We supply robotics kits to secondary schools and clubs. Teachers want a small tracked robot tank, programmed on an Arduino Uno R3, that pupils build themselves and that finds its own way round obstacles.

1. Volume: 3,000 kits a year.
2. Storage: the finished robot, leads included, must fit a tray space 200 mm long, 200 mm wide and 220 mm high.
3. Mass ready to run: 1 kg at most.
4. It must reach 0.4 m/s on a level floor and turn on the spot on vinyl and short carpet.
5. It must pass over pens, toy bricks and other things up to 12 mm high that lie between its tracks.
6. Clubs build other loads on the bare frame, which must carry 5 kg at rest.
7. It must measure the distance to a wall from 50 mm to 2 m, straight ahead and up to 70 degrees to each side.
8. The controller is a standard Uno R3 board, 68.6 x 53.3 mm, with its usual holes and headers. Its USB socket must stay within reach.
9. Schools already own nine-way PlayStation 2 gamepads, 38 kHz infrared remotes and HC-06 Bluetooth modules. All three must plug in or work directly.
10. Power: two 18650 cells, 7.4 V nominal, charged outside the robot. Average draw is 8 W, and one charge must last a 90-minute double lesson.
11. Changing cells must not mean taking off the tracks or the electronics.
12. A blocked track or cells put in backwards must do no damage.
13. Pupils assemble it with screwdrivers, hex keys, pliers and small spanners. They do no soldering or gluing.
14. A pupil must be able to repair a damaged track without buying a whole new one.
15. Use is indoors, dry, at 10 to 35 °C, on ordinary dusty floors.

---

**What the floor and the 5 kg ask for**

I plan on 0.8 kg ready to run, so the robot weighs 7.9 N. The hard drive case is turning on the spot on carpet. I assume a friction factor of 0.5, with the weight on wheels at the two ends of each track, 105 mm apart, and 135 mm between the tracks' centres. Each track must then pull 0.5 × 7.9 × 105 / (2 × 135) = 1.5 N. I add 0.8 N for drag in the track itself, which is an assumption. That makes 2.3 N per track.

The hard static case is 5 kg on the frame. With the robot's own weight that is 57 N, or about 14 N per wheel if the load sits in the middle. The wheels hang outside the frame, so this load bends every axle.

**Where two motors go in a narrow frame**

The drive is a bought 33 mm gear motor: 6 V, 200 rpm, 0.074 N m rated, 0.29 N m stalled. From seat to terminals it is 45 mm long. Two on one axle line need 90 mm between the frame's sides. The robot would then be about 193 mm wide, inside the limit, but with 200 g of motors over one end. I put them at diagonally opposite corners instead. The frame is then 81 mm wide and the robot 180 mm. The right drive is the left one turned half round, so both sides share every piece. The price is that one sprocket sits at the front and pulls its track over the top run and round the idler.

I leave out road wheels and suspension. On indoor floors the two end wheels carry this weight. The cost is a softer ride over edges, because the 105 mm run between the wheels gives way.

**A track that pupils can mend**

A one-piece rubber belt grips better, but one tear scraps it. I choose pinned links. On a wheel of this size, ten teeth would halve the number of links, but the drive radius would vary by 1 − cos 18° = 5% as each link comes round. Twenty teeth at 8.1 mm pitch bring that down to 1.2%. Each track then has 13 links along the top, 13 along the floor and 20 round the wheels, 46 in all.

At 276,000 links a year, moulding is the obvious process. Acetal runs well on a steel pin without oil. Each link is 45 mm wide, with a window for the inner teeth, an open edge for the outer teeth and two horns that run between the idler's discs. The 1.2 mm pins are headed from wire and grip in one knuckle only.

One turn of the sprocket moves 20 × 8.1 = 162 mm of track, so 200 rpm gives 0.54 m/s unloaded. The pitch radius is 25.9 mm, so rated torque pulls 0.074 / 0.0259 = 2.9 N per track against the 2.3 N needed.

**Wheels hung outside the frame**

The frame is one sheet of 2 mm aluminium 5052, laser cut, with four ears bent down. At this volume that needs no dedicated tool. Its weakest line runs through the long inner slots, where 60 mm of metal is left. Two wheels of 14.2 N at a lever of 53 mm give 1,505 N mm, and 1,505 / 40 mm³ = 38 MPa, which is low for this alloy.

A turned aluminium coupling carries each sprocket. Its bore stops on the end of the motor shaft, which sets the track's line, and a radial M3 screw holds it on the shaft's flat. The 4 mm shaft is the slender member: 14.2 N × 25 mm on the flatted section, about 5.2 mm³, gives 68 MPa. Steel takes that. The gearbox's short bush takes the same moment, and I want that tested.

The sprocket is two ABS mouldings on a flatted spigot, since one moulding with two rims of teeth couldn't leave a mould that opens along its axis. A key lines up the rims. A wave washer keeps the halves pressed together as the plastic creeps, while the end screw itself seats on metal.

The idler is two ABS discs cemented into one wheel. It runs on a 5 mm stainless sleeve over an M4 bolt. If the whole wheel load falls on the outer 8 mm land, the pressure is 14.2 / (5 × 8) = 0.36 MPa. The bolt sees 14.2 × 27 = 383 N mm at the ear, or about 126 MPa at its thread root. It can slide 4 mm each way in its slot to tension the track.

**Looking to both sides**

An ultrasonic ranger covers 20 mm to 3 m but sees a cone of only 15 degrees. It would take ten fixed rangers to fill 140 degrees. One ranger on a micro servo sweeps 180. The servo stalls at 0.13 N m and turns only the small ranger and its bracket. The bracket is clear moulded polycarbonate that holds both transducer cans. Four jumper wires arch up to 198 mm to leave slack for panning, and they set the robot's height; the bracket itself ends at 137 mm.

**Stacking cells, deck and boards**

Brass standoffs 30 mm long hold the deck over the frame. A 22.2 mm battery box, its 3 mm plate and 0.5 mm of tape leave 4.3 mm for leads. The deck is 3 mm acrylic, laser cut. Sheet metal would be stiffer, but the controller's live solder joints sit less than 2 mm above it.

The Uno lies across the rear with its USB socket to the left. A shield plugs in on top with two motor bridges, a 5 V regulator, an infrared receiver, and sockets for the gamepad and the Bluetooth module. Feeding everything through the Uno's jack would pass the motors through its 1 A diode. Both tracks and the servo stalled draw 2 × 0.8 + 0.75 = 2.4 A, so a second, thicker lead runs from the cells to a keyed socket on the shield. Two MOSFETs there block reversed cells, and the slide switch works them to cut the drives.

Pupils load their own programs, so a blocked motor can't rely on code to stop it. At its stall current of 1.8 A it would turn 6 × 1.8 = 10.8 W into heat. A resistor beside each bridge therefore limits the motor to 0.8 A. That leaves 0.8² × 3.3 = 2.1 W, or 2.7 W once the copper is hot. I assume 20 K per watt from the winding to the room, with the aluminium frame drawing heat from the gearbox, so the winding settles near 35 + 54 = 89 °C. Common enamelled wire stands 105 °C or more. With 0.1 A assumed for the motor's own friction, the limit still allows 0.29 × 0.7 / 1.7 = 0.12 N m, or 4.6 N per track.

The motor leads rise through slots in the frame. They and the servo's lead then pass one 13 mm hole in the deck.

**Building and servicing**

Standoffs and the battery stop go on first, because the motors hide some of their screws. Then come motors, couplings, sprockets, idlers and tracks. The deck follows with servo and controller, then battery, shield and ranger. Before packing, idlers are cemented, motor leads soldered, links pinned into strips, the battery box taped to its plate, and the motor and coupling screws coated with dry thread lock. The pupil wraps each strip on and closes it with one pin.

To change cells, pull both supply plugs, undo two screws from below and draw the box out to the rear. It is slower than an open holder, but the box sits low between the standoffs.

**Check against the brief**

1. Volume: the processes suit 3,000 a year; not costed.
2. Tray: met at 168 x 180 x 198 mm with the ranger straight ahead. The wire arch at both ends of the pan is to be tested.
3. Mass: about 0.8 kg by estimate; to be weighed.
4. Speed: 0.54 m/s unloaded. The assumed drag costs about 7%, leaving 0.50; to be tested. Turning: 2.3 N needed at a friction factor of 0.5, 2.9 N rated. A carpet with a factor of 1 would need 3.9 N, which is over the rating though under the 4.6 N that the current limit allows; to be tested on carpet. If it fails there, it needs a stronger motor.
5. Clearance: met, 15.5 mm under the motors.
6. 5 kg: with the load in the middle, frame, motor shaft and idler bolt hold by calculation; the gearbox bush and the moulded wheels are to be tested. A load at the frame's edge beside one wheel puts 0.8 × 49 + 2 = 41 N on it, which makes 198 MPa in the shaft or 366 MPa in the bolt; the motor's maker must confirm the shaft's steel for that. The acrylic deck isn't meant for this load.
7. Ranging: met, 20 mm to 3 m and 90 degrees each way.
8. Controller: met, the 68.6 x 53.3 mm board sits on its four holes, with its USB mouth 3 mm outside the deck's edge.
9. Remotes: all three have their socket or receiver. The HC-06 and the gamepad use 3.3 V signals and the Uno 5 V; how the shield matches them isn't shown, and its circuit must settle that before release. The Bluetooth module shares the USB's serial pins, so it is pulled while loading code.
10. Power: 2.6 Ah × 7.4 V = 19 Wh, or 2.4 hours at 8 W. I estimate 6.3 W straight ahead and 10 W while turning, so the average is to be tested.
11. Cell change: met, with two screws and two plugs.
12. Faults: the MOSFETs on the shield and the diode behind the Uno's jack keep reversed cells from the electronics. The protection board in the battery box sits ahead of both, so its own survival is to be tested. The shield limits each motor to 0.8 A whatever program is loaded, and by calculation the winding of a motor left blocked settles near 89 °C. That rests on an assumed path for the heat, so it is to be tested with both tracks blocked until the motors get no warmer. Stopping a blocked motor after a second depends on the controller's code, which pupils replace with their own; to be tested. A blocked servo on full cells heats the regulator with (8.4 − 5) × 0.75 = 2.6 W, also to be tested.
13. Assembly: met, given the cementing, soldering, taping and thread lock done before packing.
14. Track repair: one link and its two pins are replaced, not the track. The pins' heads lie flush, so each must first be pushed from its inner end with a drift under 1.19 mm. The kit has none yet and must gain one.
15. Environment: met for dry rooms at 10 to 35 °C; lithium-ion cells commonly discharge from −20 to 60 °C. Nothing is sealed, so dust will wear the hinges in time. The idler's slot takes up 8 mm of track, or 0.17 mm a hinge; how many hours that lasts is to be tested.

design.py (build123d, millimetres) builds the pieces and their assembly, and ends with product, the parts list, where each made piece names the folder of its shop programs. Its other words: bodies: what moves as one, the first standing still; joins: how the copies of a body hold; joints: a tree, each at 0 in the pose drawn; loops: pins that close a linkage; rolls: how it runs on the floor; cables: drawn only; order: each copy with the way it comes from, and how far; show: about six seconds of the product at work; along: threaded on before the wire is fixed; carries: the load of its use; yearly: how many are made in a year; spec: the ratings, loads, sizes and flows of such a product; drives: what moves each axis; tools: tool points with their payload. Part 1 of 3:

FILE: design.py
import math

from build123d import *

# The robot faces -x. The left drive is drawn; the right one is the same turned half round about z.
# Sizes that end in _W are distances outward from the robot's middle plane.

UP = (Align.CENTER, Align.CENTER, Align.MIN)
DOWN = (Align.CENTER, Align.CENTER, Align.MAX)
DRAFT = math.tan(math.radians(1))
WALL, ROOT_R = 1.8, 0.6  # of the moulded wheels
BREAK = 0.4
M2_CLEAR, M2_5_CLEAR, M3_CLEAR, M4_CLEAR, M3_TAP = 2.2, 2.9, 3.4, 4.5, 2.5
NUTS = {2: (4, 1.6), 2.5: (5, 2), 3: (5.5, 2.4), 4: (7, 3.2)}  # ISO 4032: across flats, height
CAP_HEADS = {2.5: (4.5, 2), 3: (5.5, 2.5), 4: (7, 3)}  # ISO 4762: head, key
LOCK_NUT_H = 5  # ISO 10511 M4
AXLE_WASHER, HUB_WASHER, SPRING_WASHER, SPACER = (4.3, 9, 0.8), (3.2, 9, 0.8), (3.1, 6.2, 0.8), (2.7, 5, 2)  # bore, outside, thickness
WAVE_WASHER, AXLE_SLEEVE = (5.3, 10, 0.5), (4.1, 5, 30)  # DIN 137 A, drawn flat, and the idler's journal

# Track: across a link, y runs from its inner edge to its outer edge
PITCH = 8.1
TRACK_W, TRACK_WIDTH = 45, 45
RUN_LINKS = 13
KNUCKLE_R, KNUCKLE_GAP = 1.8, 0.25
HINGE_ROOM = KNUCKLE_R + 0.3
BAR_KNUCKLES = [(0, 4), (9, 15), (20, 25.5), (30.5, 35.5), (39.7, TRACK_WIDTH)]
FREE_KNUCKLES = [(a[1] + KNUCKLE_GAP, b[0] - KNUCKLE_GAP) for a, b in zip(BAR_KNUCKLES, BAR_KNUCKLES[1:])]
WEB = 1.7
GROUSER_H, GROUSER_ROOT, GROUSER_TOP = 4.4, 2.6, 2
GROUSER_RAMPS = (2.5, 6.5)
GROUSER_NICKS, NICK_WIDTH, NICK_DEPTH = (8.5, 19.5, 30), 1.4, 0.4
RAMP_GROOVE, RAMP_GROOVE_WIDTH = (1, 4), 0.6  # from the outer edge
RIB, RIB_HIGH, RIB_LOW, RIB_END = 1.1, 3.6, 1.3, 1.05
TOE_L, TOE_WIDTH, TOE_H, TOE_SLOT = 3.2, 2, 1.7, (1.1, 0.8)
WINDOW = (10.4, 13.6)
CLEAT_WIDTH, CLEAT_FOOT, CLEAT_LOW, CLEAT_HIGH = 1.4, 1.9, 2.75, 3.6
HORNS = (18.8, 36.5)
HORN_H, HORN_ROOT, HORN_TIP = 5.6, (3.8, 2), (2.2, 1.3)
PIN_D, PIN_L, PIN_POINT, PIN_HEAD_D, PIN_HEAD_H = 1.2, 44, 0.25, 2, 0.6
PIN_TIGHT, PIN_SNUG, PIN_BORE, PIN_HEAD_BORE = 1.19, 1.3, 1.45, 2.1
BORE_PITCH = PITCH - 0.1  # short by the hinge's play, so that the taut track has the sprocket's pitch
HINGE_SWING = (-15, 40)  # how far two free links bend outward and inward

# Sprocket
TEETH = 20
TOOTH_ANGLE = 360 / TEETH
LINKS = 2 * RUN_LINKS + TEETH
PITCH_R = PITCH / 2 / math.sin(math.pi / TEETH)
CHORD_R = PITCH / 2 / math.tan(math.pi / TEETH)
TIP_R, TIP_ROUND = 27.8, 0.9
SEAT_R = KNUCKLE_R + 0.15
RIM_T = 2.2
INNER_RIM_W = TRACK_W + sum(WINDOW) / 2 - RIM_T / 2
OUTER_RIM_W = 86.5
SPLIT_W, WAIST_R = 70, 14.5  # where the halves meet
BELL_R, BELL_CURVE = (20.5, 22.8), 16
RING_R, RING_GROOVE_R = 18.7, 23
DIMPLE_R, DIMPLE_D, RING_GROOVE, RELIEF = 21.3, 1.2, 0.6, 0.4
SPOKES, SPOKE_ANGLE, SPOKE_T, FIN_CURVE = 10, -6, 1.5, 19
STRAP_WIDTH, STRAP_T, SPOKE_CURVE = 3, 1.5, 11
HUB_R, HUB_STEP_R, HUB_W, HUB_RECESS_D = 11, 9.5, 84, 11.5
HUB_FLOOR, HUB_CORE_R, PILOT_H, PILOT_WALL, PILOT_PLAY = 2.5, 9.2, 2, 1.2, 0.12
KEY_R = (11.5, 13.3)
AXLE_Z = 30
SPROCKET_X = 54
IDLER_X = SPROCKET_X - RUN_LINKS * PITCH

# Chassis
SHEET, BEND_R = 2, 2
CHASSIS_L, CHASSIS_W, CHASSIS_Z = 140, 40.5, 53
FLAT_W = CHASSIS_W - SHEET - BEND_R
EAR_L, EAR_DEPTH, EAR_R = 43, 35, 5
POST_X, POST_Y, POST_L, POST_AF, POST_THREAD_L = 61.5, 30, 30, 4.7, 8
POSTS = [(sx * POST_X, sy * POST_Y) for sx in (-1, 1) for sy in (-1, 1)]
LEAD_SLOT_Y = 29  # the outer slots pass the motors' plugs
CHASSIS_SLOTS = [(43, LEAD_SLOT_Y, 28, 5.5), (44, 14.5, 40, 4)]  # middle, length and width, in each quarter
MOUNT_PITCH = 24  # three holes in line for the battery plate: its stop and its two screws
CHASSIS_HOLES = [(44, 0, 11), (12, -28, M3_CLEAR), (56, -21, M3_CLEAR)]  # each twice, half a turn apart
AXLE_SLOT, EAR_HOLE_X = 12, 35  # the slot lets the idler move 4 each way to tension the track

# Idler
IDLER_R = 23.7
IDLER_OUTER_RIM = (83.2, 88.8)
IDLER_INNER_RIM, IDLER_WEB_W = (53, 62.2), 54.4
IDLER_DISH_R, IDLER_DISH_W = 20.8, (84.6, 87.2)
IDLER_BOSS_R, IDLER_BOSS_W, IDLER_RECESS_D, IDLER_GROOVE_R = 10, 85.4, 9, 8.3
IDLER_POCKETS, IDLER_POCKET_R, IDLER_POCKET, IDLER_POCKET_DEPTH = 6, 6.7, 1.8, 1.2
IDLER_LIP_R, IDLER_BLEND_R = 0.9, 1.5
IDLER_BORE, IDLER_LAND = AXLE_SLEEVE[1] + 0.2, 8  # each disc runs on the sleeve over this length, drafted both ways from its middle
IDLER_TUBE_D, IDLER_SOCKET_W = 8.8, IDLER_WEB_W + WALL  # the outer disc's tube, and the floor of its socket in the inner disc
IDLER_CEMENT, IDLER_TAPER = 0.15, 0.6 * DRAFT  # room for cement, and the draft of tube, socket and bores
IDLER_PLAY, AXLE_L = 0.4, 45  # end play on the sleeve, and the bolt
SLEEVE_W = CHASSIS_W + AXLE_WASHER[2] + NUTS[4][1]
IDLER_HEEL_W, IDLER_FLOOR_W = SLEEVE_W + IDLER_PLAY / 2, SLEEVE_W + AXLE_SLEEVE[2] - IDLER_PLAY / 2

# Gear motor, type 33GB-520
MOTOR_X, MOTOR_Z, MOTOR_W = 50, 32, CHASSIS_W - SHEET
GEARBOX_D, GEARBOX_L, CAN_D, CAN_L, CAP_L, CAN_STEP = 33, 19, 32.4, 19, 2.5, 4.5
MOTOR_SCREWS, MOTOR_SCREW_L, MOTOR_THREAD_L = 26, 6, 5
SUNK_HEAD_D, SUNK_D = 5.5, 6.3  # ISO 7046 M3: its head, and the countersink that takes it flush
SHAFT_D, SHAFT_FLAT, SHAFT_L, SHAFT_IN, BUSH_D, BUSH_H = 4, 3.5, 14, 4, 8, 2
TAG_R, TAG_L, TAG_TURN = 12.5, 4.5, 18
MOTOR_MIDDLE = (MOTOR_X - SPROCKET_X, MOTOR_Z - AXLE_Z)
MOTOR_BACK = -GEARBOX_L - CAN_L - CAP_L

# Coupling
COUPLING_D, COUPLING_W, COUPLING_L = 12, 42, 16
COUPLING_BORE, COUPLING_PILOT, COUPLING_SCREW = 4.03, 3.9, 5
COUPLING_BORE_L = MOTOR_W + SHAFT_L - COUPLING_W  # its flat floor stops on the end of the shaft, which sets the track's line
COUPLING_REAM_L = COUPLING_BORE_L - 0.2
SPIGOT_D, SPIGOT_FLAT, SPIGOT_PLAY = 6.85, 2.7, 0.15
NECK_D, NECK_L, WAVE_GAP = 5, 1, 0.7  # the end screw seats on the neck, and only the wave washer round it presses on the plastic
SPIGOT_L = SPLIT_W + HUB_FLOOR + WAVE_GAP - COUPLING_W - COUPLING_L
SPIGOT_THREAD_L, SPIGOT_DRILL_L = 8.5, 10.5

# Deck and servo adapter
DECK_L, DECK_WIDTH, DECK_T, DECK_R = 143, 75, 3, 1.5
DECK_LOW = CHASSIS_Z + POST_L
DECK_Z = DECK_LOW + DECK_T
WIRE_HOLE_X, WIRE_HOLE_D = -17, 13
DECK_WINDOW, NUT_POCKET = (13.5, 23.6), 4.3
ADAPTER_L, ADAPTER_WIDTH, ADAPTER_T, ADAPTER_R = 36, 38, 2.5, 4
ADAPTER_X = (ADAPTER_L - DECK_L) / 2
ADAPTER_SCREW_X, ADAPTER_SCREW_Y, ADAPTER_SLOT = -67, 10, 26

# Servo, type SG90: z = 0 is the underside of its ears
SERVO_X, SERVO_Z = -44, DECK_Z + ADAPTER_T
SERVO_L, SERVO_WIDTH, SERVO_EARS, SERVO_EAR_T, SERVO_HOLES = 22.8, 12.2, 32.5, 2, 27.8
SERVO_UP, SERVO_DOWN, SERVO_AXIS_Y = 6.8, 15.9, 5.3
COLLAR_D, COLLAR_H, GEAR_COVER_D = 11.6, 4.3, 5.6
SPLINE_D, SPLINE_TEETH, SPLINE_H = 4.9, 20, 3.2
SPLINE_Z = SERVO_UP + COLLAR_H + SPLINE_H
SERVO_HORN_D, SERVO_HORN_T, SERVO_HORN_ARMS = 7, 1.5, (9.5, 14.5)
SERVO_HORN_HOLES, SERVO_HORN_HOLE_D = (6.7, 8.7, 10.7, 12.7), 1.2
BRACKET_SCREWS_Y = (SERVO_HORN_HOLES[0], -SERVO_HORN_HOLES[-1])  # the screws tap right through the horn's arms

# Ranger, type HC-SR04, and its bracket, whose origin lies under the foot, beside the pan axis
RANGER_L, RANGER_H, PCB = 45, 20, 1.6
RANGER_HOLES, RANGER_HOLE_D = (40, 16.5), 2
CAN_PITCH, SONAR_D, SONAR_L, SONAR_MESH_D = 26, 16, 12.6, 13
BRACKET_Z = SERVO_Z + SPLINE_Z + SERVO_HORN_T
BRACKET_T, BRACKET_BEND, BRACKET_WIDTH = 2, 4, 48
BRACKET_FRONT, BRACKET_REAR, BRACKET_CORNER = -11.2, 6.3, 2
RANGER_X, RANGER_Z = -5.6, 21.5
RING_WALL, NOTCH_H, SLEEVE_WALL = 3.4, 3, 1.6
SONAR_PLAY, BOSS_D, BOSS_HOLE_D, BOSS_HOLE_L = 0.4, 4, 1.35, 4.9
RANGER_SCREWS = [(s * RANGER_HOLES[0] / 2, -RANGER_HOLES[1] / 2) for s in (-1, 1)]  # the board's two lower holes
HORN_SCREW_HOLE, BRACKET_SCREW_HOLE = 5, 2

# Controller and shield, Arduino Uno R3 outline: x and y from the middle of the board
BOARD_X, BOARD_WIDTH, BOARD_L, BOARD_R = 25.4, 53.34, 68.58, 1
GRID, POST_PIN, POST_GRIP, PIN_HOLE = 2.54, 0.64, 0.6, 1
SOCKET_H, HEADER_OUT, HEADER_TAIL, HOUSING_L = 8.5, 6, 2.8, 14
UNO_Z = DECK_Z + SPACER[2]
SHIELD_Z = UNO_Z + PCB + SOCKET_H + GRID
SHIELD_TOP = SHIELD_Z + PCB
UNO_HOLES, UNO_HOLE_D = [(24.13, -20.32), (-24.13, -19.05), (19.05, 31.75), (-8.89, 31.75)], 3.2
UNO_ROW = 24.13
UNO_HEADERS = {"upper digital": (-UNO_ROW, -4.06, 10), "lower digital": (-UNO_ROW, 20.32, 8),  # middle and pins
               "power": (UNO_ROW, 2.54, 8), "analog": (UNO_ROW, 22.86, 6)}
USB_X, USB_SIZE, USB_OUT = -11.43, (12, 16, 10.8), 6.2
JACK_X, JACK_SIZE, JACK_OUT, JACK_AXIS = 19.05, (9, 12.8, 10.8), 1.8, 6.4
BARREL_D, BARREL_PIN, BARREL_L = 5.5, 2.1, 9.5
PLUG_D, PLUG_NECK, PLUG_ARM, PLUG_DROOP = 9.6, 6.6, 21, 20
PLUG_ARM_WIDTH, PLUG_COLLAR, PLUG_SEAM = 8.2, 4.5, 0.2
RESET_AT, UNO_RESISTORS = (-23, -27), [(-24, -32.4), (-21, -32.4), (-19.3, -23)]
# Processor, USB chip, regulator and programming header
UNO_CHIPS = [(10.3, 12, (7, 35, 4.5)), (-8, -14, (5, 5, 1)), (9, -27, (6.5, 3.5, 1.7)), (-1, 29.5, (7.6, 5, GRID))]
# What stands on the shield: x, y and its turn about z
ON_SHIELD = {
    "gamepad": (-15.3, 6.3, 0), "radio": (-18.2, 32.2, 90), "infrared": (6, 32, 0), "switch": (1.7, -29.9, 0),
    "front motor": (-21.4, -21.6, -90), "rear motor": (21.4, -22.9, 90), "outlet": (-9.6, -29.1, 0),
    "front encoder": (-20.4, -30.9, 180), "rear encoder": (20.4, -30.9, 180),
    "servo": (-4.4, -17.6, 0), "ranger": (-0.8, -17.3, 0), "jumper": (-4.4, -7.6, 0), "ports": (16.3, 27.5, 0), "buzzer": (17.8, 15.9, 0),
    "battery": (-4.2, 23, 180),
}
GAMEPAD_SIZE, GAMEPAD_PITCH, GAMEPAD_GROUPS, GAMEPAD_NOTCH = (11.6, 45.6, 19.3), 4, 13.2, (11, 2.5)
SWITCH_SIZE, SWITCH_PITCH, SWITCH_KNOB, SWITCH_TRAVEL, SWITCH_HOLE = (13, 6.4, 6.4), 4.7, 3.8, 3.6, 1.4
PH_SIZE, PH_MOUTH, PH_PLUG, PH_DEPTH = (7.9, 6, 5.5), -4.4, (5.8, 6.9, 4.2), 4.9  # JST PH, side entry
GH_SIZE = (10.75, 4.25, 4.05)  # JST GH, top entry
VH_PITCH, VH_POST, VH_HOLE, VH_AXIS, VH_REACH = 3.96, 1.14, 1.7, 3.4, 14.9  # JST VH, side entry: its posts
VH_WAFER, VH_FACE, VH_LOCK, VH_PLUG = (7.86, 3.2, 8.5), -7.2, (5.76, 6.2, 1.2), (7.86, 13, 6.5)
PORTS, PORT_OUT = (3, 5), 9
INFRARED_SIZE, INFRARED_LEGS = (6.6, 3.6, 7.5), 4.3
BUZZER_PITCH, BUZZER_HOLE = 4, 0.9

# Battery box for two 18650 cells, whose top is z = 0. It is taped to a plate on the chassis; two screws from below free both, to the rear.
BOX_X, BOX_SIZE, BOX_R, BOX_EDGE_R, BOX_WALL, LEAD_EXIT_Y = 17, (91, 46, 22.2), 2, 1.5, 1.6, 17.5
LID_L, LID_WIDTH, LID_T, LID_PLAY = 82, (40, 42), 1.8, 0.1  # a dovetail
TONGUE, DETENT_X, DETENT_H = (14, 12), -43, 0.5
CELL_D, CELL_L, CELL_PITCH, CELL_X, CONTACT = 18.6, 65.2, 20.5, -2, (20, 10, 0.4)
PLATE_X, PLATE_SIZE, PLATE_R, STOP_PLAY = 7, (68, 30, 3), 3, 0.1
PLATE_SCREWS_X = (0, MOUNT_PITCH)
TAPE_X, TAPE_SIZE, TAPE_PITCH = 10, (58, 10, 0.5), 18
BOX_Z = CHASSIS_Z + PLATE_SIZE[2] + TAPE_SIZE[2] + BOX_SIZE[2]


def polar(r, degrees):
    return r * math.cos(math.radians(degrees)), r * math.sin(math.radians(degrees))


def block(xs, ys, zs):
    """A box between the given limits."""
    return Solid.make_box(abs(xs[1] - xs[0]), abs(ys[1] - ys[0]), abs(zs[1] - zs[0]), Plane((min(xs), min(ys), min(zs))))


def across(y):
    """The sketch plane at y, with x to the right and z up; a positive extrusion runs to -y."""
    return Plane.XZ.offset(-y)


def along(x):
    """The sketch plane at x, with y to the right and z up; a positive extrusion runs to +x."""
    return Plane.YZ.offset(x)


# ---------------------------------------------------------------- track


def link_body():
    """A link without its pin bores: one hinge is the y axis, the other lies a pitch along x, and the tread faces +z."""
    near, far = HINGE_ROOM, PITCH - HINGE_ROOM
    inset, lean = RIB / 2 + 0.1, 2.5 * DRAFT
    inner_ramp, outer_ramp = GROUSER_RAMPS
    ramp = [(TRACK_WIDTH, near + 0.5), (TRACK_WIDTH - outer_ramp / 2, GROUSER_H - 0.6), (TRACK_WIDTH - outer_ramp, GROUSER_H)]
    with BuildPart() as link:
        with BuildSketch(along(0)):  # grouser, ramped down at both edges and nicked three times
            Polygon((0, near), (TRACK_WIDTH, near), *ramp, (inner_ramp, GROUSER_H), (0, near + 0.7), align=None)
            with Locations(*[(y, GROUSER_H) for y in GROUSER_NICKS]):
                Trapezoid(NICK_WIDTH, NICK_DEPTH, 65, rotation=180, align=(Align.CENTER, Align.MIN), mode=Mode.SUBTRACT)
        extrude(amount=GROUSER_ROOT, both=True)
        with BuildSketch(across(0)):
            Polygon((-GROUSER_ROOT / 2, near), (GROUSER_ROOT / 2, near), (GROUSER_TOP / 2, GROUSER_H), (-GROUSER_TOP / 2, GROUSER_H), align=None)
        extrude(amount=-TRACK_WIDTH, mode=Mode.INTERSECT)
        with BuildSketch(along(0)):  # groove in the outer ramp
            y0, y1 = (TRACK_WIDTH - y for y in RAMP_GROOVE)
            Polygon((y0, near + 0.5), (y0 + 0.1, GROUSER_H), (y1 - 0.1, GROUSER_H), (y1, GROUSER_H - 0.85), align=None)
        extrude(amount=RAMP_GROOVE_WIDTH / 2, both=True, mode=Mode.SUBTRACT)
        for y0, y1 in BAR_KNUCKLES:
            with BuildSketch(across(y0)):
                with BuildLine():
                    ThreePointArc((-KNUCKLE_R, 0), (0, -KNUCKLE_R), (KNUCKLE_R, 0))
                    Polyline((KNUCKLE_R, 0), (GROUSER_ROOT / 2, near), (-GROUSER_ROOT / 2, near), (-KNUCKLE_R, 0))
                make_face()
            extrude(amount=y1 - y0, dir=(0, 1, 0))
        for y0, y1 in FREE_KNUCKLES:
            with Locations(Location((PITCH, y0, 0), (-90, 0, 0))):
                Cylinder(KNUCKLE_R, y1 - y0, align=UP)
        with BuildSketch():  # web; the inner teeth pass its window, the outer ones its edge
            web_end = BAR_KNUCKLES[-1][0] + 2 * inset + 0.1
            Polygon((near, 0), (far, 0), (far, FREE_KNUCKLES[-1][1]), (near, web_end), align=None)
            for y0, y1 in [*BAR_KNUCKLES[:-1], (BAR_KNUCKLES[-1][0], web_end)]:
                with Locations((0, y0)):
                    Rectangle(near, y1 - y0, align=Align.MIN)
            for y0, y1 in FREE_KNUCKLES:
                with Locations((far, y0)):
                    Rectangle(near, y1 - y0, align=Align.MIN)
            with Locations((0, WINDOW[0])):
                Rectangle(PITCH, WINDOW[1] - WINDOW[0], align=Align.MIN, mode=Mode.SUBTRACT)
        extrude(amount=-WEB)
        for y0, y1 in FREE_KNUCKLES:  # two splayed ribs run from each free knuckle up to the grouser
            for edge, way in ((y0, 1), (y1, -1)):
                for x, high in ((GROUSER_TOP / 2 - 0.1, RIB_HIGH), (PITCH - RIB_END, RIB_LOW)):
                    y = edge + way * (inset - (2 * inset + KNUCKLE_GAP) * (far - x) / (far - near))
                    with BuildSketch(along(x)):
                        Polygon((y - RIB / 2, 0), (y + RIB / 2, 0), (y + RIB / 2 - lean * high, high), (y - RIB / 2 + lean * high, high), align=None)
                loft(ruled=True)
        with BuildSketch(along(PITCH / 2)):  # cleat that bridges the window
            y0, y1 = WINDOW[0] - CLEAT_FOOT, WINDOW[1] + CLEAT_FOOT
            Polygon((y0, 0), (WINDOW[0], 0), (WINDOW[0] + 0.1, CLEAT_LOW), (WINDOW[1] - 0.1, CLEAT_LOW), (WINDOW[1], 0), (y1, 0), (y1 - 0.6, CLEAT_HIGH),
                    (y0 + 0.6, CLEAT_HIGH), align=None)
        extrude(amount=CLEAT_WIDTH / 2, both=True)
        with BuildSketch(across(0)):  # slotted toe at the inner edge
            with Locations((far - TOE_L / 2, 0)):
                Trapezoid(TOE_L, TOE_H, 87, align=(Align.CENTER, Align.MIN))
            with Locations((far - TOE_L / 2, TOE_H)):
                Trapezoid(*TOE_SLOT, 87, rotation=180, align=(Align.CENTER, Align.MIN), mode=Mode.SUBTRACT)
        extrude(amount=-TOE_WIDTH)
        for y in HORNS:  # guide horns
            for z, size in ((-WEB, HORN_ROOT), (-WEB - HORN_H, HORN_TIP)):
                with BuildSketch(Plane((PITCH / 2, y, z))):
                    Rectangle(*size)
            loft(ruled=True)
    return link.part


def make_track_link():
    with BuildPart() as link:
        add(link_body())
        # The pin's knurl bites in the innermost knuckle, it lies snug in the other four, and the next link turns on it
        for x, y, d in ((0, 0, PIN_TIGHT), (0, BAR_KNUCKLES[0][1] + 1, PIN_SNUG), (0, TRACK_WIDTH - PIN_HEAD_H, PIN_HEAD_BORE), (BORE_PITCH, 0, PIN_BORE)):
            with Locations(Location((x, y, 0), (-90, 0, 0))):
                Cylinder(d / 2, TRACK_WIDTH, align=UP, mode=Mode.SUBTRACT)
    return link.part


def make_track_pin():
    with BuildPart() as pin:
        Cylinder(PIN_HEAD_D / 2, PIN_HEAD_H, align=UP)
        Cylinder(PIN_D / 2, PIN_L, align=DOWN)
        chamfer(pin.edges().group_by(Axis.Z)[0], PIN_POINT)
    return pin.part


def hinge_points():
    """x and z of the left track's hinges: forward along the top, round the idler, back along the floor and round the sprocket."""
    top = [(SPROCKET_X - PITCH / 2 - k * PITCH, CHORD_R) for k in range(RUN_LINKS)]
    front = [(IDLER_X + x, z) for x, z in (polar(PITCH_R, 90 + (k + 0.5) * TOOTH_ANGLE) for k in range(TEETH // 2))]
    half = top + front
    return [(x, AXLE_Z + z) for x, z in half + [(SPROCKET_X + IDLER_X - x, -z) for x, z in half]]


def link_places():
    points = hinge_points()
    return [Location(Plane((x0, -TRACK_W, z0), x_dir=(x1 - x0, 0, z1 - z0), z_dir=(z1 - z0, 0, x0 - x1)))
            for (x0, z0), (x1, z1) in zip(points, points[1:] + points[:1])]


# ---------------------------------------------------------------- wheels: z is the axle and points outward


def corners(sketch, *near):
    """The corners of a sketch that lie nearest to these points."""
    return [sketch.vertices().sort_by_distance((*point, 0))[0] for point in near]


def teeth_outline():
    """Round seats for the knuckles, straight flanks and round tips; a tooth points along x."""
    seat, tip = Vector(CHORD_R, PITCH / 2), Vector(TIP_R - TIP_ROUND, 0)
    turn = math.degrees(math.acos((SEAT_R + TIP_ROUND) / (tip - seat).length))
    way = (tip - seat).normalized().rotate(Axis.Z, -turn)
    high, low = tip - way * TIP_ROUND, seat + way * SEAT_R
    flip = lambda p: Vector(p.X, -p.Y)
    tooth = flip(low), flip(high), Vector(TIP_R, 0), high, low, Vector(polar(PITCH_R - SEAT_R, TOOTH_ANGLE / 2)), flip(low).rotate(Axis.Z, TOOTH_ANGLE)
    with BuildSketch() as outline:
        with BuildLine():
            for k in range(TEETH):
                a, b, c, d, e, f, g = (point.rotate(Axis.Z, k * TOOTH_ANGLE) for point in tooth)
                Line(a, b)
                ThreePointArc(b, c, d)
                Line(d, e)
                ThreePointArc(e, f, g)
        make_face()
    return outline.sketch


def d_section(d, flat):
    """A round with a flat toward +y."""
    with BuildSketch() as section:
        Circle(d / 2)
        with Locations((0, flat)):
            Rectangle(d, d, align=(Align.CENTER, Align.MIN), mode=Mode.SUBTRACT)
    return section.sketch


def make_sprocket_inner():
    """The bell with the inner rim of teeth"""
    back, front = INNER_RIM_W - SPLIT_W, INNER_RIM_W + RIM_T - SPLIT_W
    nose = COUPLING_W + COUPLING_L - SPLIT_W
    tube, pilot = SPIGOT_D / 2 + WALL, HUB_CORE_R - PILOT_PLAY
    mouth, skirt = BELL_R
    with BuildPart() as bell:
        with BuildSketch(Plane.XY.offset(back)):
            add(teeth_outline())
            Circle(skirt, mode=Mode.SUBTRACT)
        extrude(amount=RIM_T)
        with BuildSketch(Plane.XZ) as section:
            with BuildLine():
                Polyline((WAIST_R - WALL + 0.2, -WALL), (tube + 0.2, -WALL), (tube, nose), (0, nose), (0, 0), (pilot - PILOT_WALL, 0),
                         (pilot - PILOT_WALL + DRAFT * PILOT_H, PILOT_H), (pilot - BREAK, PILOT_H), (pilot, PILOT_H - BREAK), (pilot, 0), (WAIST_R, 0))
                RadiusArc((WAIST_R, 0), (skirt, front), -BELL_CURVE)
                Polyline((skirt, front), (skirt, back), (mouth, back))
                RadiusArc((mouth, back), (WAIST_R - WALL + 0.2, -WALL), BELL_CURVE + WALL)
            make_face()
            fillet(corners(section, (tube, -WALL), (WAIST_R - WALL, -WALL), (pilot - PILOT_WALL, 0)), ROOT_R)
        revolve(axis=Axis.Z)
        with BuildSketch():  # a key between two spokes of the outer half keeps both rims of teeth in line
            fin = SPOKE_T / 2 + DRAFT * (OUTER_RIM_W + RIM_T - SPLIT_W)
            apex = Vector(polar((fin + PILOT_PLAY) / math.sin(math.pi / SPOKES), SPOKE_ANGLE + 180 / SPOKES))
            Polygon(apex, *[apex + polar(WAIST_R, SPOKE_ANGLE + k * 360 / SPOKES) for k in (0, 1)], align=None)
            Circle(KEY_R[1], mode=Mode.INTERSECT)
            Circle(KEY_R[0], mode=Mode.SUBTRACT)
        extrude(amount=PILOT_H)
        chamfer(bell.faces().group_by(Axis.Z)[-1].sort_by(SortBy.AREA)[0].edges(), BREAK)
        with BuildSketch():
            add(d_section(SPIGOT_D + SPIGOT_PLAY, SPIGOT_FLAT + SPIGOT_PLAY / 2))
        extrude(amount=nose, taper=-0.6, mode=Mode.SUBTRACT)
    return bell.part


def spoke_back():
    """The trumpet line behind the spokes, as r and z: its foot, its knee and where it meets the ring."""
    return (WAIST_R + 0.7, 0), (WAIST_R + 1.4, 8), (RING_R + 3, OUTER_RIM_W - SPLIT_W)


def make_sprocket_outer():
    back, front, face = OUTER_RIM_W - SPLIT_W, OUTER_RIM_W + RIM_T - SPLIT_W, HUB_W - SPLIT_W
    foot, knee, head = spoke_back()
    recess, lean = HUB_RECESS_D / 2, 0.6 * DRAFT * face
    fin = SPOKE_T, FIN_CURVE, [(HUB_R - 0.5, 0), (HUB_R - 0.5, knee[1] / 2), (RING_R + 0.3, front - 0.5)]
    strap = STRAP_WIDTH, SPOKE_CURVE, [(foot[0] - STRAP_T, 0), (knee[0] - STRAP_T, knee[1]), (RING_R + 0.3, back + 0.5)]
    spokes = []
    for thick, curve, inner in (fin, strap):
        with BuildPart() as spoke:  # a fin, and behind it a wider strap
            with BuildSketch(Plane.XZ):
                with BuildLine():
                    Polyline(knee, foot, inner[0], inner[1])
                    RadiusArc(inner[1], inner[2], curve)
                    Polyline(inner[2], (head[0], inner[2][1]), head)
                    RadiusArc(head, knee, -SPOKE_CURVE)
                make_face()
            extrude(amount=thick, both=True)
            with BuildSketch(along(0)):
                Trapezoid(thick + 2 * DRAFT * front, front, 89, align=(Align.CENTER, Align.MIN))
            extrude(amount=TIP_R, mode=Mode.INTERSECT)
        spokes.append(spoke.part)
    with BuildPart() as wheel:
        with BuildSketch(Plane.XY.offset(back)):
            add(teeth_outline())
            Circle(RING_R, mode=Mode.SUBTRACT)
        extrude(amount=RIM_T)
        with BuildSketch(Plane.XZ):  # hub, cored out from behind
            tube = recess + WALL - 0.3
            Polygon((0, 0), (tube, 0), (tube + lean, face - WALL), (HUB_CORE_R - lean, face - WALL), (HUB_CORE_R, PILOT_H), (HUB_CORE_R, 0),  # pocket
                    (HUB_R + lean, 0), (HUB_R, face - RELIEF), (HUB_STEP_R + 0.1, face - RELIEF), (HUB_STEP_R - 0.1, face),  # outside and face
                    (recess, face), (recess - lean, HUB_FLOOR), (0, HUB_FLOOR), align=None)  # recess for the screw
        revolve(axis=Axis.Z)
        with PolarLocations(0, SPOKES, start_angle=SPOKE_ANGLE):
            add(spokes[0] + spokes[1])
        with BuildSketch(Plane.XY.offset(front)):  # ring groove and a dimple at each tooth
            Circle(RING_GROOVE_R + RING_GROOVE / 2)
            Circle(RING_GROOVE_R - RING_GROOVE / 2, mode=Mode.SUBTRACT)
            with PolarLocations(DIMPLE_R, TEETH):
                Circle(DIMPLE_D / 2)
        extrude(amount=-RELIEF, mode=Mode.SUBTRACT)
        with BuildSketch():
            add(d_section(SPIGOT_D + SPIGOT_PLAY, SPIGOT_FLAT + SPIGOT_PLAY / 2))
        extrude(amount=HUB_FLOOR, mode=Mode.SUBTRACT)
    return wheel.part


def make_idler_outer():
    """z is measured from the end of its tube. Its land lies under the middle of the track."""
    z = lambda w: w - IDLER_SOCKET_W
    back, front = map(z, IDLER_OUTER_RIM)
    low, high = map(z, IDLER_DISH_W)
    boss, floor = z(IDLER_BOSS_W), z(IDLER_FLOOR_W)
    recess, tube, bore = IDLER_RECESS_D / 2, IDLER_TUBE_D / 2, IDLER_BORE / 2
    with BuildPart() as disc:
        with BuildSketch(Plane.XZ) as section:
            under_boss, under_floor = boss - WALL - IDLER_POCKET_DEPTH / 2, floor - WALL
            Polygon((bore + IDLER_TAPER * (floor - IDLER_LAND / 2), 0), (tube - BREAK, 0), (tube, BREAK),  # bore's mouth
                    (tube + IDLER_TAPER * under_floor, under_floor),  # tube
                    (recess + WALL - 0.4, under_floor), (recess + WALL - 0.2, under_boss), (IDLER_BOSS_R - 0.6, under_boss),  # back
                    (IDLER_BOSS_R, low - WALL), (IDLER_R - WALL, high - WALL + 0.4),
                    (IDLER_R - WALL + 0.1, back), (IDLER_R, back), (IDLER_R - 0.1, front), (IDLER_DISH_R + 0.5, front),  # rim
                    (IDLER_DISH_R, high), (IDLER_BOSS_R + 0.2, low), (IDLER_BOSS_R, boss),  # dish and boss
                    (recess, boss), (recess - 0.15, floor),  # recess for the bolt's head
                    (bore + IDLER_TAPER * IDLER_LAND / 2, floor), (bore, floor - IDLER_LAND / 2), align=None)  # bore
            fillet(section.vertices().group_by(Axis.Y)[-1], IDLER_LIP_R)
            fillet(corners(section, (IDLER_DISH_R, high)), IDLER_BLEND_R)
            fillet(corners(section, (IDLER_R - WALL, high - WALL), (recess + WALL, under_boss), (tube, under_floor), (recess, floor)), ROOT_R)
        revolve(axis=Axis.Z)
        with BuildSketch(Plane.XY.offset(boss)):  # ring groove round the hub cap
            Circle(IDLER_GROOVE_R + RING_GROOVE / 2)
            Circle(IDLER_GROOVE_R - RING_GROOVE / 2, mode=Mode.SUBTRACT)
        extrude(amount=-RELIEF, mode=Mode.SUBTRACT)
        with BuildSketch(Plane.XY.offset(boss)):
            with PolarLocations(IDLER_POCKET_R, IDLER_POCKETS, start_angle=90):
                RectangleRounded(IDLER_POCKET, IDLER_POCKET, BREAK)
        extrude(amount=-IDLER_POCKET_DEPTH, mode=Mode.SUBTRACT)
    return disc.part


def make_idler_inner():
    """The wide disc; z is measured from the floor of its socket"""
    z = lambda w: w - IDLER_SOCKET_W
    back, front = map(z, IDLER_INNER_RIM)
    web, heel, tube, socket, bore = z(IDLER_WEB_W), z(IDLER_HEEL_W), IDLER_TUBE_D / 2, (IDLER_TUBE_D + IDLER_CEMENT) / 2, IDLER_BORE / 2
    with BuildPart() as disc:
        with BuildSketch(Plane.XZ) as section:
            Polygon((bore - IDLER_TAPER * (heel + IDLER_LAND / 2), heel), (tube - 0.15, heel), (tube, web), (IDLER_R - WALL - 0.1, web),  # heel and back
                    (IDLER_R - WALL, back), (IDLER_R - BREAK, back), (IDLER_R, back + BREAK), (IDLER_R - 0.15, front), (IDLER_R - WALL + 0.1, front),  # rim
                    (IDLER_R - WALL - 0.05, 0), (socket + WALL - 0.2, 0), (socket + WALL - 0.3, front), (socket + BREAK, front),  # front
                    (socket + IDLER_TAPER * front, front - BREAK), (socket, 0),  # socket
                    (bore + IDLER_TAPER * IDLER_LAND / 2, 0), (bore, -IDLER_LAND / 2), align=None)  # bore
            fillet(corners(section, (tube, web), (socket + WALL, 0), (IDLER_R - WALL, web), (IDLER_R - WALL, 0)), ROOT_R)
        revolve(axis=Axis.Z)
        with Locations((0, 0, web)):
            with PolarLocations(IDLER_GROOVE_R, IDLER_POCKETS):  # bolt heads moulded on the inner face
                Cylinder(IDLER_POCKET / 2, 2 * RELIEF, align=DOWN)
    return disc.part


def make_coupling():
    """Takes the motor's D shaft at z = 0 and keys the sprocket on its flatted spigot"""
    top = COUPLING_L + SPIGOT_L
    with BuildPart() as coupling:
        Cylinder(COUPLING_D / 2, COUPLING_L, align=UP)
        chamfer(coupling.edges().filter_by(GeomType.CIRCLE), BREAK)
        with Locations((0, 0, COUPLING_L)):
            Cylinder(SPIGOT_D / 2, SPIGOT_L - NECK_L, align=UP)
            chamfer(coupling.edges().group_by(Axis.Z)[-1], BREAK)
            Cylinder(NECK_D / 2, SPIGOT_L, align=UP)
        add(block((-SPIGOT_D, SPIGOT_D), (SPIGOT_FLAT, SPIGOT_D), (COUPLING_L, top)), mode=Mode.SUBTRACT)
        with BuildSketch(Plane.XZ):  # reamed bore for the shaft, and M3 thread for the end screw with its drill's point
            Polygon((0, 0), (COUPLING_BORE / 2 + BREAK, 0), (COUPLING_BORE / 2, BREAK), (COUPLING_BORE / 2, COUPLING_REAM_L),
                    (COUPLING_PILOT / 2, COUPLING_REAM_L), (COUPLING_PILOT / 2, COUPLING_BORE_L), (0, COUPLING_BORE_L), align=None)
            Polygon((0, top), (0, top - SPIGOT_DRILL_L - 0.3 * M3_TAP), (M3_TAP / 2, top - SPIGOT_DRILL_L), (M3_TAP / 2, top - SPIGOT_THREAD_L),
                    (1.5, top - SPIGOT_THREAD_L), (1.5, top), align=None)
        revolve(axis=Axis.Z, mode=Mode.SUBTRACT)
        with Locations(Location((0, 0, COUPLING_SCREW), (-90, 0, 0))):  # M3 for the screw on the shaft's flat
            Cylinder(1.5, COUPLING_D, align=UP, mode=Mode.SUBTRACT)
    return coupling.part


# ---------------------------------------------------------------- chassis and motors


def ear_openings():
    """Screw holes (x, z) and shaft hole (x, z, d) of the left rear ear, which takes the motor, and the slot and hole of the left front one."""
    screws = [(MOTOR_X + s * MOTOR_SCREWS / 2, MOTOR_Z) for s in (-1, 1)]
    return screws, [(SPROCKET_X, AXLE_Z, BUSH_D + 0.4), (-EAR_HOLE_X, MOTOR_Z, M3_CLEAR)], (IDLER_X, AXLE_Z, AXLE_SLOT, M4_CLEAR)


def chassis_top():
    """The flat between the bends, with its slots and holes."""
    with BuildSketch() as top:
        Rectangle(CHASSIS_L, 2 * FLAT_W)
        with Locations(*POSTS):
            Circle(M3_CLEAR / 2, mode=Mode.SUBTRACT)
        for x, y, length, width in CHASSIS_SLOTS:
            with GridLocations(2 * x, 2 * y, 2, 2):
                SlotOverall(length, width, mode=Mode.SUBTRACT)
        for x, y, d in CHASSIS_HOLES:
            with Locations((x, y), (-x, -y)):
                Circle(d / 2, mode=Mode.SUBTRACT)
        with GridLocations(MOUNT_PITCH, 0, 3, 1):
            Circle(M3_CLEAR / 2, mode=Mode.SUBTRACT)
    return top.sketch


def make_chassis():
    """z = 0 is the top face."""
    screws, holes, (slot_x, slot_z, slot_l, slot_d) = ear_openings()
    knee = SHEET + BEND_R
    with BuildPart() as ears:  # the left pair
        for x in (-CHASSIS_L / 2, CHASSIS_L / 2 - EAR_L):
            with BuildSketch(along(x)):
                with Locations((-FLAT_W, -knee)):
                    Circle(knee)
                    Circle(BEND_R, mode=Mode.SUBTRACT)
                    Rectangle(knee, knee, align=(Align.MAX, Align.MIN), mode=Mode.INTERSECT)
                with Locations((-CHASSIS_W, -knee)):
                    Rectangle(SHEET, EAR_DEPTH - knee, align=(Align.MIN, Align.MAX))
            extrude(amount=EAR_L)
        fillet(ears.edges().filter_by(Axis.Y).group_by(Axis.Z)[0], EAR_R)
        with BuildSketch(across(-CHASSIS_W)):
            for x, z, d in holes:
                with Locations((x, z - CHASSIS_Z)):
                    Circle(d / 2)
            with Locations((slot_x, slot_z - CHASSIS_Z)):
                SlotOverall(slot_l, slot_d)
        extrude(amount=-SHEET, mode=Mode.SUBTRACT)
        with Locations(*[Location((x, -CHASSIS_W, z - CHASSIS_Z), (90, 0, 0)) for x, z in screws]):
            CounterSinkHole(M3_CLEAR / 2, SUNK_D / 2, SHEET, 90)
    with BuildPart() as chassis:
        extrude(chassis_top(), amount=-SHEET)
        with PolarLocations(0, 2):
            add(ears.part)
    return chassis.part


# The motor's z is its shaft, z = 0 the face that seats on the ear; x and y lie as x and z of the left drive.


def make_gearbox():
    with BuildPart() as box:
        with Locations(MOTOR_MIDDLE):
            Cylinder(GEARBOX_D / 2, GEARBOX_L, align=DOWN)
        chamfer(box.edges().filter_by(GeomType.CIRCLE), 0.6)
        with Locations(MOTOR_MIDDLE):
            with GridLocations(MOTOR_SCREWS, 0, 2, 1):
                Cylinder(1.5, MOTOR_THREAD_L, align=DOWN, mode=Mode.SUBTRACT)
            with Locations((0, 0, 2.5 - GEARBOX_L)):
                with PolarLocations(GEARBOX_D / 2, 4, start_angle=12):  # staking marks
                    Box(0.8, 1.6, 1, mode=Mode.SUBTRACT)
        Cylinder(BUSH_D / 2, BUSH_H, align=UP)
        with Locations((0, 0, BUSH_H)):
            Hole(SHAFT_D / 2 + 0.03, BUSH_H + SHAFT_IN)
    return box.part


def make_motor_can():
    with BuildPart() as can:
        with Locations((*MOTOR_MIDDLE, -GEARBOX_L)):
            Cylinder(CAN_D / 2, CAN_L, align=DOWN)
        fillet(can.edges().group_by(Axis.Z)[-1], 1)
        with Locations((*MOTOR_MIDDLE, CAN_STEP - GEARBOX_L - CAN_L)):  # line where the can is sized for its cap
            Torus(CAN_D / 2, 0.15, mode=Mode.SUBTRACT)
    return can.part


def make_motor_cap():
    with BuildPart() as cap:
        with Locations((*MOTOR_MIDDLE, MOTOR_BACK)):
            Cylinder(CAN_D / 2, CAP_L, align=UP)
        fillet(cap.edges().group_by(Axis.Z)[0], 0.8)
        with Locations((*MOTOR_MIDDLE, MOTOR_BACK)):
            Cylinder(4.5, 1.5, align=DOWN)  # rear bearing
            with PolarLocations(CAN_D / 2, 4, start_angle=45):  # notches for the can's crimps
                Box(2.4, 3.5, 2 * CAP_L - 1, mode=Mode.SUBTRACT)
    return cap.part


def make_motor_tags():
    with BuildPart() as tags:
        with Locations(Location((*MOTOR_MIDDLE, MOTOR_BACK), TAG_TURN)):
            with GridLocations(0, 2 * TAG_R, 1, 2):
                Box(2.5, 0.5, TAG_L, align=DOWN)
    return tags.part


def make_motor_shaft():
    with BuildPart() as shaft:
        with Locations((0, 0, -SHAFT_IN)):
            Cylinder(SHAFT_D / 2, SHAFT_L + SHAFT_IN, align=UP)
        chamfer(shaft.edges().group_by(Axis.Z)[-1], 0.3)
        add(block((-SHAFT_D, SHAFT_D), (SHAFT_FLAT - SHAFT_D / 2, SHAFT_D), (BUSH_H + 2, SHAFT_L)), mode=Mode.SUBTRACT)
    return shaft.part


# ---------------------------------------------------------------- fasteners


def cross_recess(d, top):
    with BuildPart() as recess:
        with Locations((0, 0, top)):
            with PolarLocations(0, 2, angular_range=180):
                Box(d, 0.22 * d, 0.4 * d, align=DOWN)
    return recess.part


def cap_screw(d, length):
    """ISO 4762"""
    head, key = CAP_HEADS[d]
    with BuildPart() as screw:
        Cylinder(head / 2, d, align=UP)
        Cylinder(d / 2, length, align=DOWN)
        chamfer(screw.edges().group_by(Axis.Z)[-1], 0.09 * d)
        chamfer(screw.edges().group_by(Axis.Z)[0], 0.12 * d)
        with BuildSketch(Plane.XY.offset(d)):
            RegularPolygon(key / 2, 6, major_radius=False)
        extrude(amount=-0.55 * d, mode=Mode.SUBTRACT)
    return screw.part


def pan_screw(d, length, point=0.0):
    """ISO 7045, or with a point a tapping screw."""
    head, high = {1.7: (3.2, 1.4), 2: (4, 1.6), 3: (5.6, 2.4)}[d]
    with BuildPart() as screw:
        Cylinder(head / 2, high, align=UP)
        Cylinder(d / 2, length, align=DOWN)
        fillet(screw.edges().group_by(Axis.Z)[-1], 0.5 * high)
        if point:
            with Locations((0, 0, -length)):
                Cylinder(d / 2, point, align=UP, mode=Mode.SUBTRACT)
                Cone(0.1 * d, d / 2, point, align=UP)
        else:
            chamfer(screw.edges().group_by(Axis.Z)[0], 0.12 * d)
        add(cross_recess(d, high), mode=Mode.SUBTRACT)
    return screw.part


def make_motor_screw():
    """ISO 7046 M3 x 6; z = 0 is the top of its head."""
    cone = (SUNK_D - 3) / 2
    with BuildPart() as screw:
        Cone(1.5, SUNK_D / 2, cone, align=DOWN)
        Cylinder(SUNK_HEAD_D / 2, cone, align=DOWN, mode=Mode.INTERSECT)
        Cylinder(1.5, MOTOR_SCREW_L, align=DOWN)
        add(cross_recess(3, 0), mode=Mode.SUBTRACT)
    return screw.part


def hexagon(d, af, length):
    with BuildPart() as nut:
        Cylinder(0.585 * af, length, align=UP)
        chamfer(nut.edges().filter_by(GeomType.CIRCLE), 0.07 * af)
        with BuildSketch():
            RegularPolygon(af / 2, 6, major_radius=False)
        extrude(amount=length, mode=Mode.INTERSECT)
        with Locations((0, 0, 0), (0, 0, length - min(length, POST_THREAD_L))):
            Cylinder(d / 2, min(length, POST_THREAD_L), align=UP, mode=Mode.SUBTRACT)
    return nut.part


def nut(d):
    return hexagon(d, *NUTS[d])


def make_lock_nut():
    """ISO 10511 M4"""
    af, high = NUTS[4]
    with BuildPart() as locknut:
        add(nut(4))
        with Locations((0, 0, high)):  # crown that holds the nylon ring
            Cylinder(af / 2 - 0.2, LOCK_NUT_H - high, align=UP)
        fillet(locknut.edges().group_by(Axis.Z)[-1], 0.5)
        Cylinder(2, LOCK_NUT_H, align=UP, mode=Mode.SUBTRACT)
    return locknut.part


def make_spring_washer():
    """DIN 127 B, pressed flat: it locks a screw"""
    with BuildPart() as ring:
        add(washer(*SPRING_WASHER))
        add(block((0, SPRING_WASHER[1]), (-0.15, 0.15), (0, SPRING_WASHER[2])), mode=Mode.SUBTRACT)
    return ring.part


def washer(bore, outside, thickness):
    with BuildPart() as ring:
        Cylinder(outside / 2, thickness, align=UP)
        Hole(bore / 2)
    return ring.part


def make_standoff():
    return hexagon(3, POST_AF, POST_L)


# ---------------------------------------------------------------- deck


def deck_outline():
    with BuildSketch() as deck:
        RectangleRounded(DECK_L, DECK_WIDTH, DECK_R)
        with Locations(*POSTS, *[(ADAPTER_SCREW_X, s * ADAPTER_SCREW_Y) for s in (-1, 1)]):
            Circle(M3_CLEAR / 2, mode=Mode.SUBTRACT)
        with Locations(*[(BOARD_X + x, y) for x, y in UNO_HOLES]):
            Circle(M2_5_CLEAR / 2, mode=Mode.SUBTRACT)
        with Locations((WIRE_HOLE_X, 0)):
            Circle(WIRE_HOLE_D / 2, mode=Mode.SUBTRACT)
        with Locations((SERVO_X, 0)):  # for the servo, with a pocket that passes its lead and holds each of its nuts
            RectangleRounded(*DECK_WINDOW, 0.5, mode=Mode.SUBTRACT)
            Rectangle(NUT_POCKET, SERVO_HOLES, mode=Mode.SUBTRACT)
            with GridLocations(0, SERVO_HOLES, 1, 2):
                RegularPolygon(NUT_POCKET / 2, 6, major_radius=False, rotation=90, mode=Mode.SUBTRACT)
    return deck.sketch


def make_deck():
    with BuildPart() as deck:
        extrude(deck_outline(), amount=DECK_T)
    return deck.part


def adapter_outline():
    with BuildSketch() as plate:
        RectangleRounded(ADAPTER_L, ADAPTER_WIDTH, ADAPTER_R)
        with Locations((ADAPTER_SCREW_X - ADAPTER_X, 0)):
            SlotOverall(ADAPTER_SLOT, M3_CLEAR, rotation=90, mode=Mode.SUBTRACT)
        with Locations((SERVO_X - ADAPTER_X - SERVO_WIDTH / 2 - 0.2, 0)):  # open to the rear: the servo slides in with its lead below
            RectangleRounded(ADAPTER_L, SERVO_L + 0.4, 0.5, align=(Align.MIN, Align.CENTER), mode=Mode.SUBTRACT)
        chamfer(plate.vertices().group_by(Axis.X)[-1].sort_by(Axis.Y)[1:3], 0.8)
        with Locations((SERVO_X - ADAPTER_X, 0)):
            with GridLocations(0, SERVO_HOLES, 1, 2):
                Circle(M2_CLEAR / 2, mode=Mode.SUBTRACT)
    return plate.sketch


def make_servo_adapter():
    with BuildPart() as plate:
        extrude(adapter_outline(), amount=ADAPTER_T)
    return plate.part

# ---------------------------------------------------------------- servo, bracket and ranger


def make_servo_case():
    """z is the output's axis; the lead leaves at +y."""
    with BuildPart() as case:
        with BuildSketch(Plane((0, -SERVO_AXIS_Y, -SERVO_DOWN))):
            RectangleRounded(SERVO_WIDTH, SERVO_L, 0.6)
        extrude(amount=SERVO_DOWN + SERVO_UP)
        for z in (-1.5, 4.5 - SERVO_DOWN):  # seams between lid, middle and floor
            with BuildSketch(Plane((0, -SERVO_AXIS_Y, z))):
                Rectangle(SERVO_WIDTH + 1, SERVO_L + 1)
                RectangleRounded(SERVO_WIDTH - 0.4, SERVO_L - 0.4, 0.4, mode=Mode.SUBTRACT)
            extrude(amount=0.25, mode=Mode.SUBTRACT)
        with BuildSketch(Plane((0, -SERVO_AXIS_Y, 0))):  # ears, slit to their holes
            RectangleRounded(SERVO_WIDTH, SERVO_EARS, 0.8)
            with GridLocations(0, SERVO_HOLES, 1, 2):
                Circle(M2_CLEAR / 2, mode=Mode.SUBTRACT)
            with GridLocations(0, SERVO_EARS, 1, 2):
                Rectangle(1, SERVO_EARS - SERVO_HOLES, mode=Mode.SUBTRACT)
        extrude(amount=SERVO_EAR_T)
        with BuildSketch(Plane.XY.offset(SERVO_UP)):
            Circle(COLLAR_D / 2)
            with Locations((0, -COLLAR_D / 2)):
                Circle(GEAR_COVER_D / 2)
        extrude(amount=COLLAR_H)
        with Locations((0, 0, SERVO_UP + COLLAR_H)):
            Hole(SPLINE_D / 2 + 0.05, 3)
        with Locations((0, SERVO_L / 2 - SERVO_AXIS_Y, 3 - SERVO_DOWN)):
            Box(6, 3, 1.7, mode=Mode.SUBTRACT)
    return case.part


def spline(d):
    with BuildSketch() as star:
        Polygon(*[polar(d / 2 - 0.25 * (k % 2), 180 * k / SPLINE_TEETH) for k in range(2 * SPLINE_TEETH)], align=None)
    return star.sketch


def make_servo_output():
    with BuildPart() as output:
        with Locations((0, 0, SPLINE_Z - SPLINE_H)):
            Cylinder(SPLINE_D / 2, 3, align=DOWN)
        with BuildSketch(Plane.XY.offset(SPLINE_Z)):
            add(spline(SPLINE_D))
        extrude(amount=-SPLINE_H)
        with Locations((0, 0, SPLINE_Z)):
            Hole(1, 4.5)
    return output.part


def make_servo_horn():
    """z = 0 seats on the end of the spline."""
    skirt = SPLINE_H - 0.5
    with BuildPart() as horn:
        with BuildSketch():
            Circle(SERVO_HORN_D / 2)
            SlotOverall(2 * SERVO_HORN_ARMS[0], 4)
            SlotOverall(2 * SERVO_HORN_ARMS[1], 4.4, rotation=90)
            Circle(M2_CLEAR / 2, mode=Mode.SUBTRACT)
            with Locations(*[(0, s * y) for y in SERVO_HORN_HOLES for s in (-1, 1)], *[(s * SERVO_HORN_HOLES[0], 0) for s in (-1, 1)]):
                Circle(SERVO_HORN_HOLE_D / 2, mode=Mode.SUBTRACT)
        extrude(amount=SERVO_HORN_T)
        with BuildSketch():
            Circle(SERVO_HORN_D / 2)
            add(spline(SPLINE_D + 0.04), mode=Mode.SUBTRACT)
        extrude(amount=-skirt)
    return horn.part


def bracket_holes():
    """y and diameter of the holes in the foot: over the horn's screw, and for the two tapping screws."""
    return [(SERVO_AXIS_Y, HORN_SCREW_HOLE)] + [(SERVO_AXIS_Y + y, BRACKET_SCREW_HOLE) for y in BRACKET_SCREWS_Y]


def bracket_body():
    """The bracket without the holes in its foot."""
    back, ring = BRACKET_FRONT + BRACKET_T, SONAR_D / 2 + RING_WALL
    bend, half = BRACKET_FRONT + BRACKET_BEND, BRACKET_WIDTH / 2
    lean = DRAFT * (BRACKET_REAR - bend)
    with BuildPart() as bracket:
        with BuildSketch(across(0)) as side:  # upright and foot, whose top is drafted
            Polygon((BRACKET_FRONT, 0), (BRACKET_REAR, 0), (BRACKET_REAR, BRACKET_T - DRAFT * BRACKET_REAR), (back, BRACKET_T - DRAFT * back),
                    (back, RANGER_Z + 2 * ring), (BRACKET_FRONT, RANGER_Z + 2 * ring), align=None)
            fillet(side.vertices().sort_by_distance((BRACKET_FRONT, 0, 0))[0], BRACKET_BEND)
            fillet(side.vertices().sort_by_distance((back, BRACKET_T, 0))[0], BRACKET_BEND - BRACKET_T)
        extrude(amount=half + ring, both=True)
        with BuildSketch(along(BRACKET_FRONT)) as face:  # two rings on a skirt
            with Locations((0, -1)):
                Rectangle(BRACKET_WIDTH, RANGER_Z + 1, align=(Align.CENTER, Align.MIN))
            with Locations((0, RANGER_Z)):
                with GridLocations(CAN_PITCH, 0, 2, 1):
                    Circle(ring)
                Rectangle(CAN_PITCH, 2 * NOTCH_H)
            with Locations((0, RANGER_Z + NOTCH_H)):
                Circle(math.hypot(CAN_PITCH / 2, NOTCH_H) - ring - 0.01, mode=Mode.SUBTRACT)
        extrude(amount=BRACKET_REAR - BRACKET_FRONT, mode=Mode.INTERSECT)
        with BuildSketch():  # the foot's sides are drafted, and its rear corners round
            with Locations((bend, 0)):
                Rectangle(BRACKET_WIDTH, 2 * BRACKET_WIDTH, align=(Align.MIN, Align.CENTER))
            with BuildSketch(mode=Mode.SUBTRACT) as foot:
                Polygon((bend, -half), (BRACKET_REAR, lean - half), (BRACKET_REAR, half - lean), (bend, half), align=None)
                fillet(foot.vertices().group_by(Axis.X)[-1], BRACKET_CORNER)
        extrude(amount=2 * BRACKET_T, mode=Mode.SUBTRACT)
        sleeve, bore, length = SONAR_D / 2 + SLEEVE_WALL, (SONAR_D + SONAR_PLAY) / 2, RANGER_X - BRACKET_FRONT
        with Locations(*[Location((BRACKET_FRONT, s * CAN_PITCH / 2, RANGER_Z), (0, 90, 0)) for s in (-1, 1)]):  # sleeves that seat the board
            Cone(sleeve + DRAFT * length, sleeve, length, align=UP)
            Cone(bore, bore + DRAFT * length, length, align=UP, mode=Mode.SUBTRACT)
        with Locations(*[Location((RANGER_X, y, RANGER_Z + z), (0, 90, 0)) for y, z in RANGER_SCREWS]):  # bosses for its screws
            Cone(BOSS_D / 2 + DRAFT * length, BOSS_D / 2, length, align=DOWN)
            Cylinder(BOSS_HOLE_D / 2, BOSS_HOLE_L, align=DOWN, mode=Mode.SUBTRACT)
    return bracket.part


def make_sensor_bracket():
    with BuildPart() as bracket:
        add(bracket_body())
        for y, d in bracket_holes():
            with Locations((0, y, 0)):
                Cylinder(d / 2, 2 * BRACKET_T, align=UP, mode=Mode.SUBTRACT)
    return bracket.part


# The ranger's z points out of its cans, z = 0 is the front of its board, and y is up.
RANGER_PINS_Y = -RANGER_HOLES[1] / 2


def make_ranger_board():
    with BuildPart() as board:
        with BuildSketch():
            Rectangle(RANGER_L, RANGER_H)
            with GridLocations(*RANGER_HOLES, 2, 2):
                Circle(RANGER_HOLE_D / 2, mode=Mode.SUBTRACT)
        extrude(amount=-PCB)
    return board.part


def make_ranger_can():
    with BuildPart() as can:
        Cylinder(SONAR_D / 2, SONAR_L, align=UP)
        fillet(can.edges().group_by(Axis.Z)[-1], 0.7)
        with Locations((0, 0, SONAR_L)):
            Hole(SONAR_MESH_D / 2, 0.9)
    return can.part


def make_ranger_mesh():
    with BuildPart() as mesh:
        Cylinder(SONAR_MESH_D / 2, 0.5, align=UP)
        with Locations((0, 0, 0.5)):  # the weave
            with PolarLocations(0, 2, start_angle=45, angular_range=180):
                with GridLocations(1.5, 0, 8, 1):
                    Box(0.3, SONAR_MESH_D, 0.15, align=UP)
        Cylinder(SONAR_MESH_D / 2, 1, align=UP, mode=Mode.INTERSECT)
    return mesh.part


def make_ranger_crystal():
    with BuildPart() as crystal:
        with BuildSketch():
            SlotOverall(10.6, 4)
        extrude(amount=3.4)
        fillet(crystal.edges().group_by(Axis.Z)[-1], 0.6)
    return crystal.part


def make_ranger_chips():
    """Three chips and the four-pin header on the back"""
    with BuildPart() as chips:
        with Locations((0, 1, -PCB)):
            with GridLocations(15.5, 0, 3, 1):
                Box(3.9, 8.7, 1.5, align=DOWN)
        with Locations((0, RANGER_PINS_Y, -PCB)):
            Box(4 * GRID, GRID, GRID, align=DOWN)
            with GridLocations(GRID, 0, 4, 1):
                Box(POST_PIN, POST_PIN, GRID + HEADER_OUT, align=DOWN)
    return chips.part


# ---------------------------------------------------------------- controller: z = 0 is the underside of its board


def make_controller_board():
    x, y = BOARD_WIDTH / 2, BOARD_L / 2
    with BuildPart() as board:
        with BuildSketch():
            Polygon((x, -y), (x, y - GRID), (x - GRID, y - GRID), (x - 2 * GRID, y), (-11.2, y), (-11.2 - GRID, y - GRID), (1.5 - x, y - GRID),
                    (-x, y - GRID - 1.5), (-x, -y), align=None)
            with Locations(*[(hx, hy) for hx, hy in UNO_HOLES]):
                Circle(UNO_HOLE_D / 2, mode=Mode.SUBTRACT)
        extrude(amount=PCB)
    return board.part
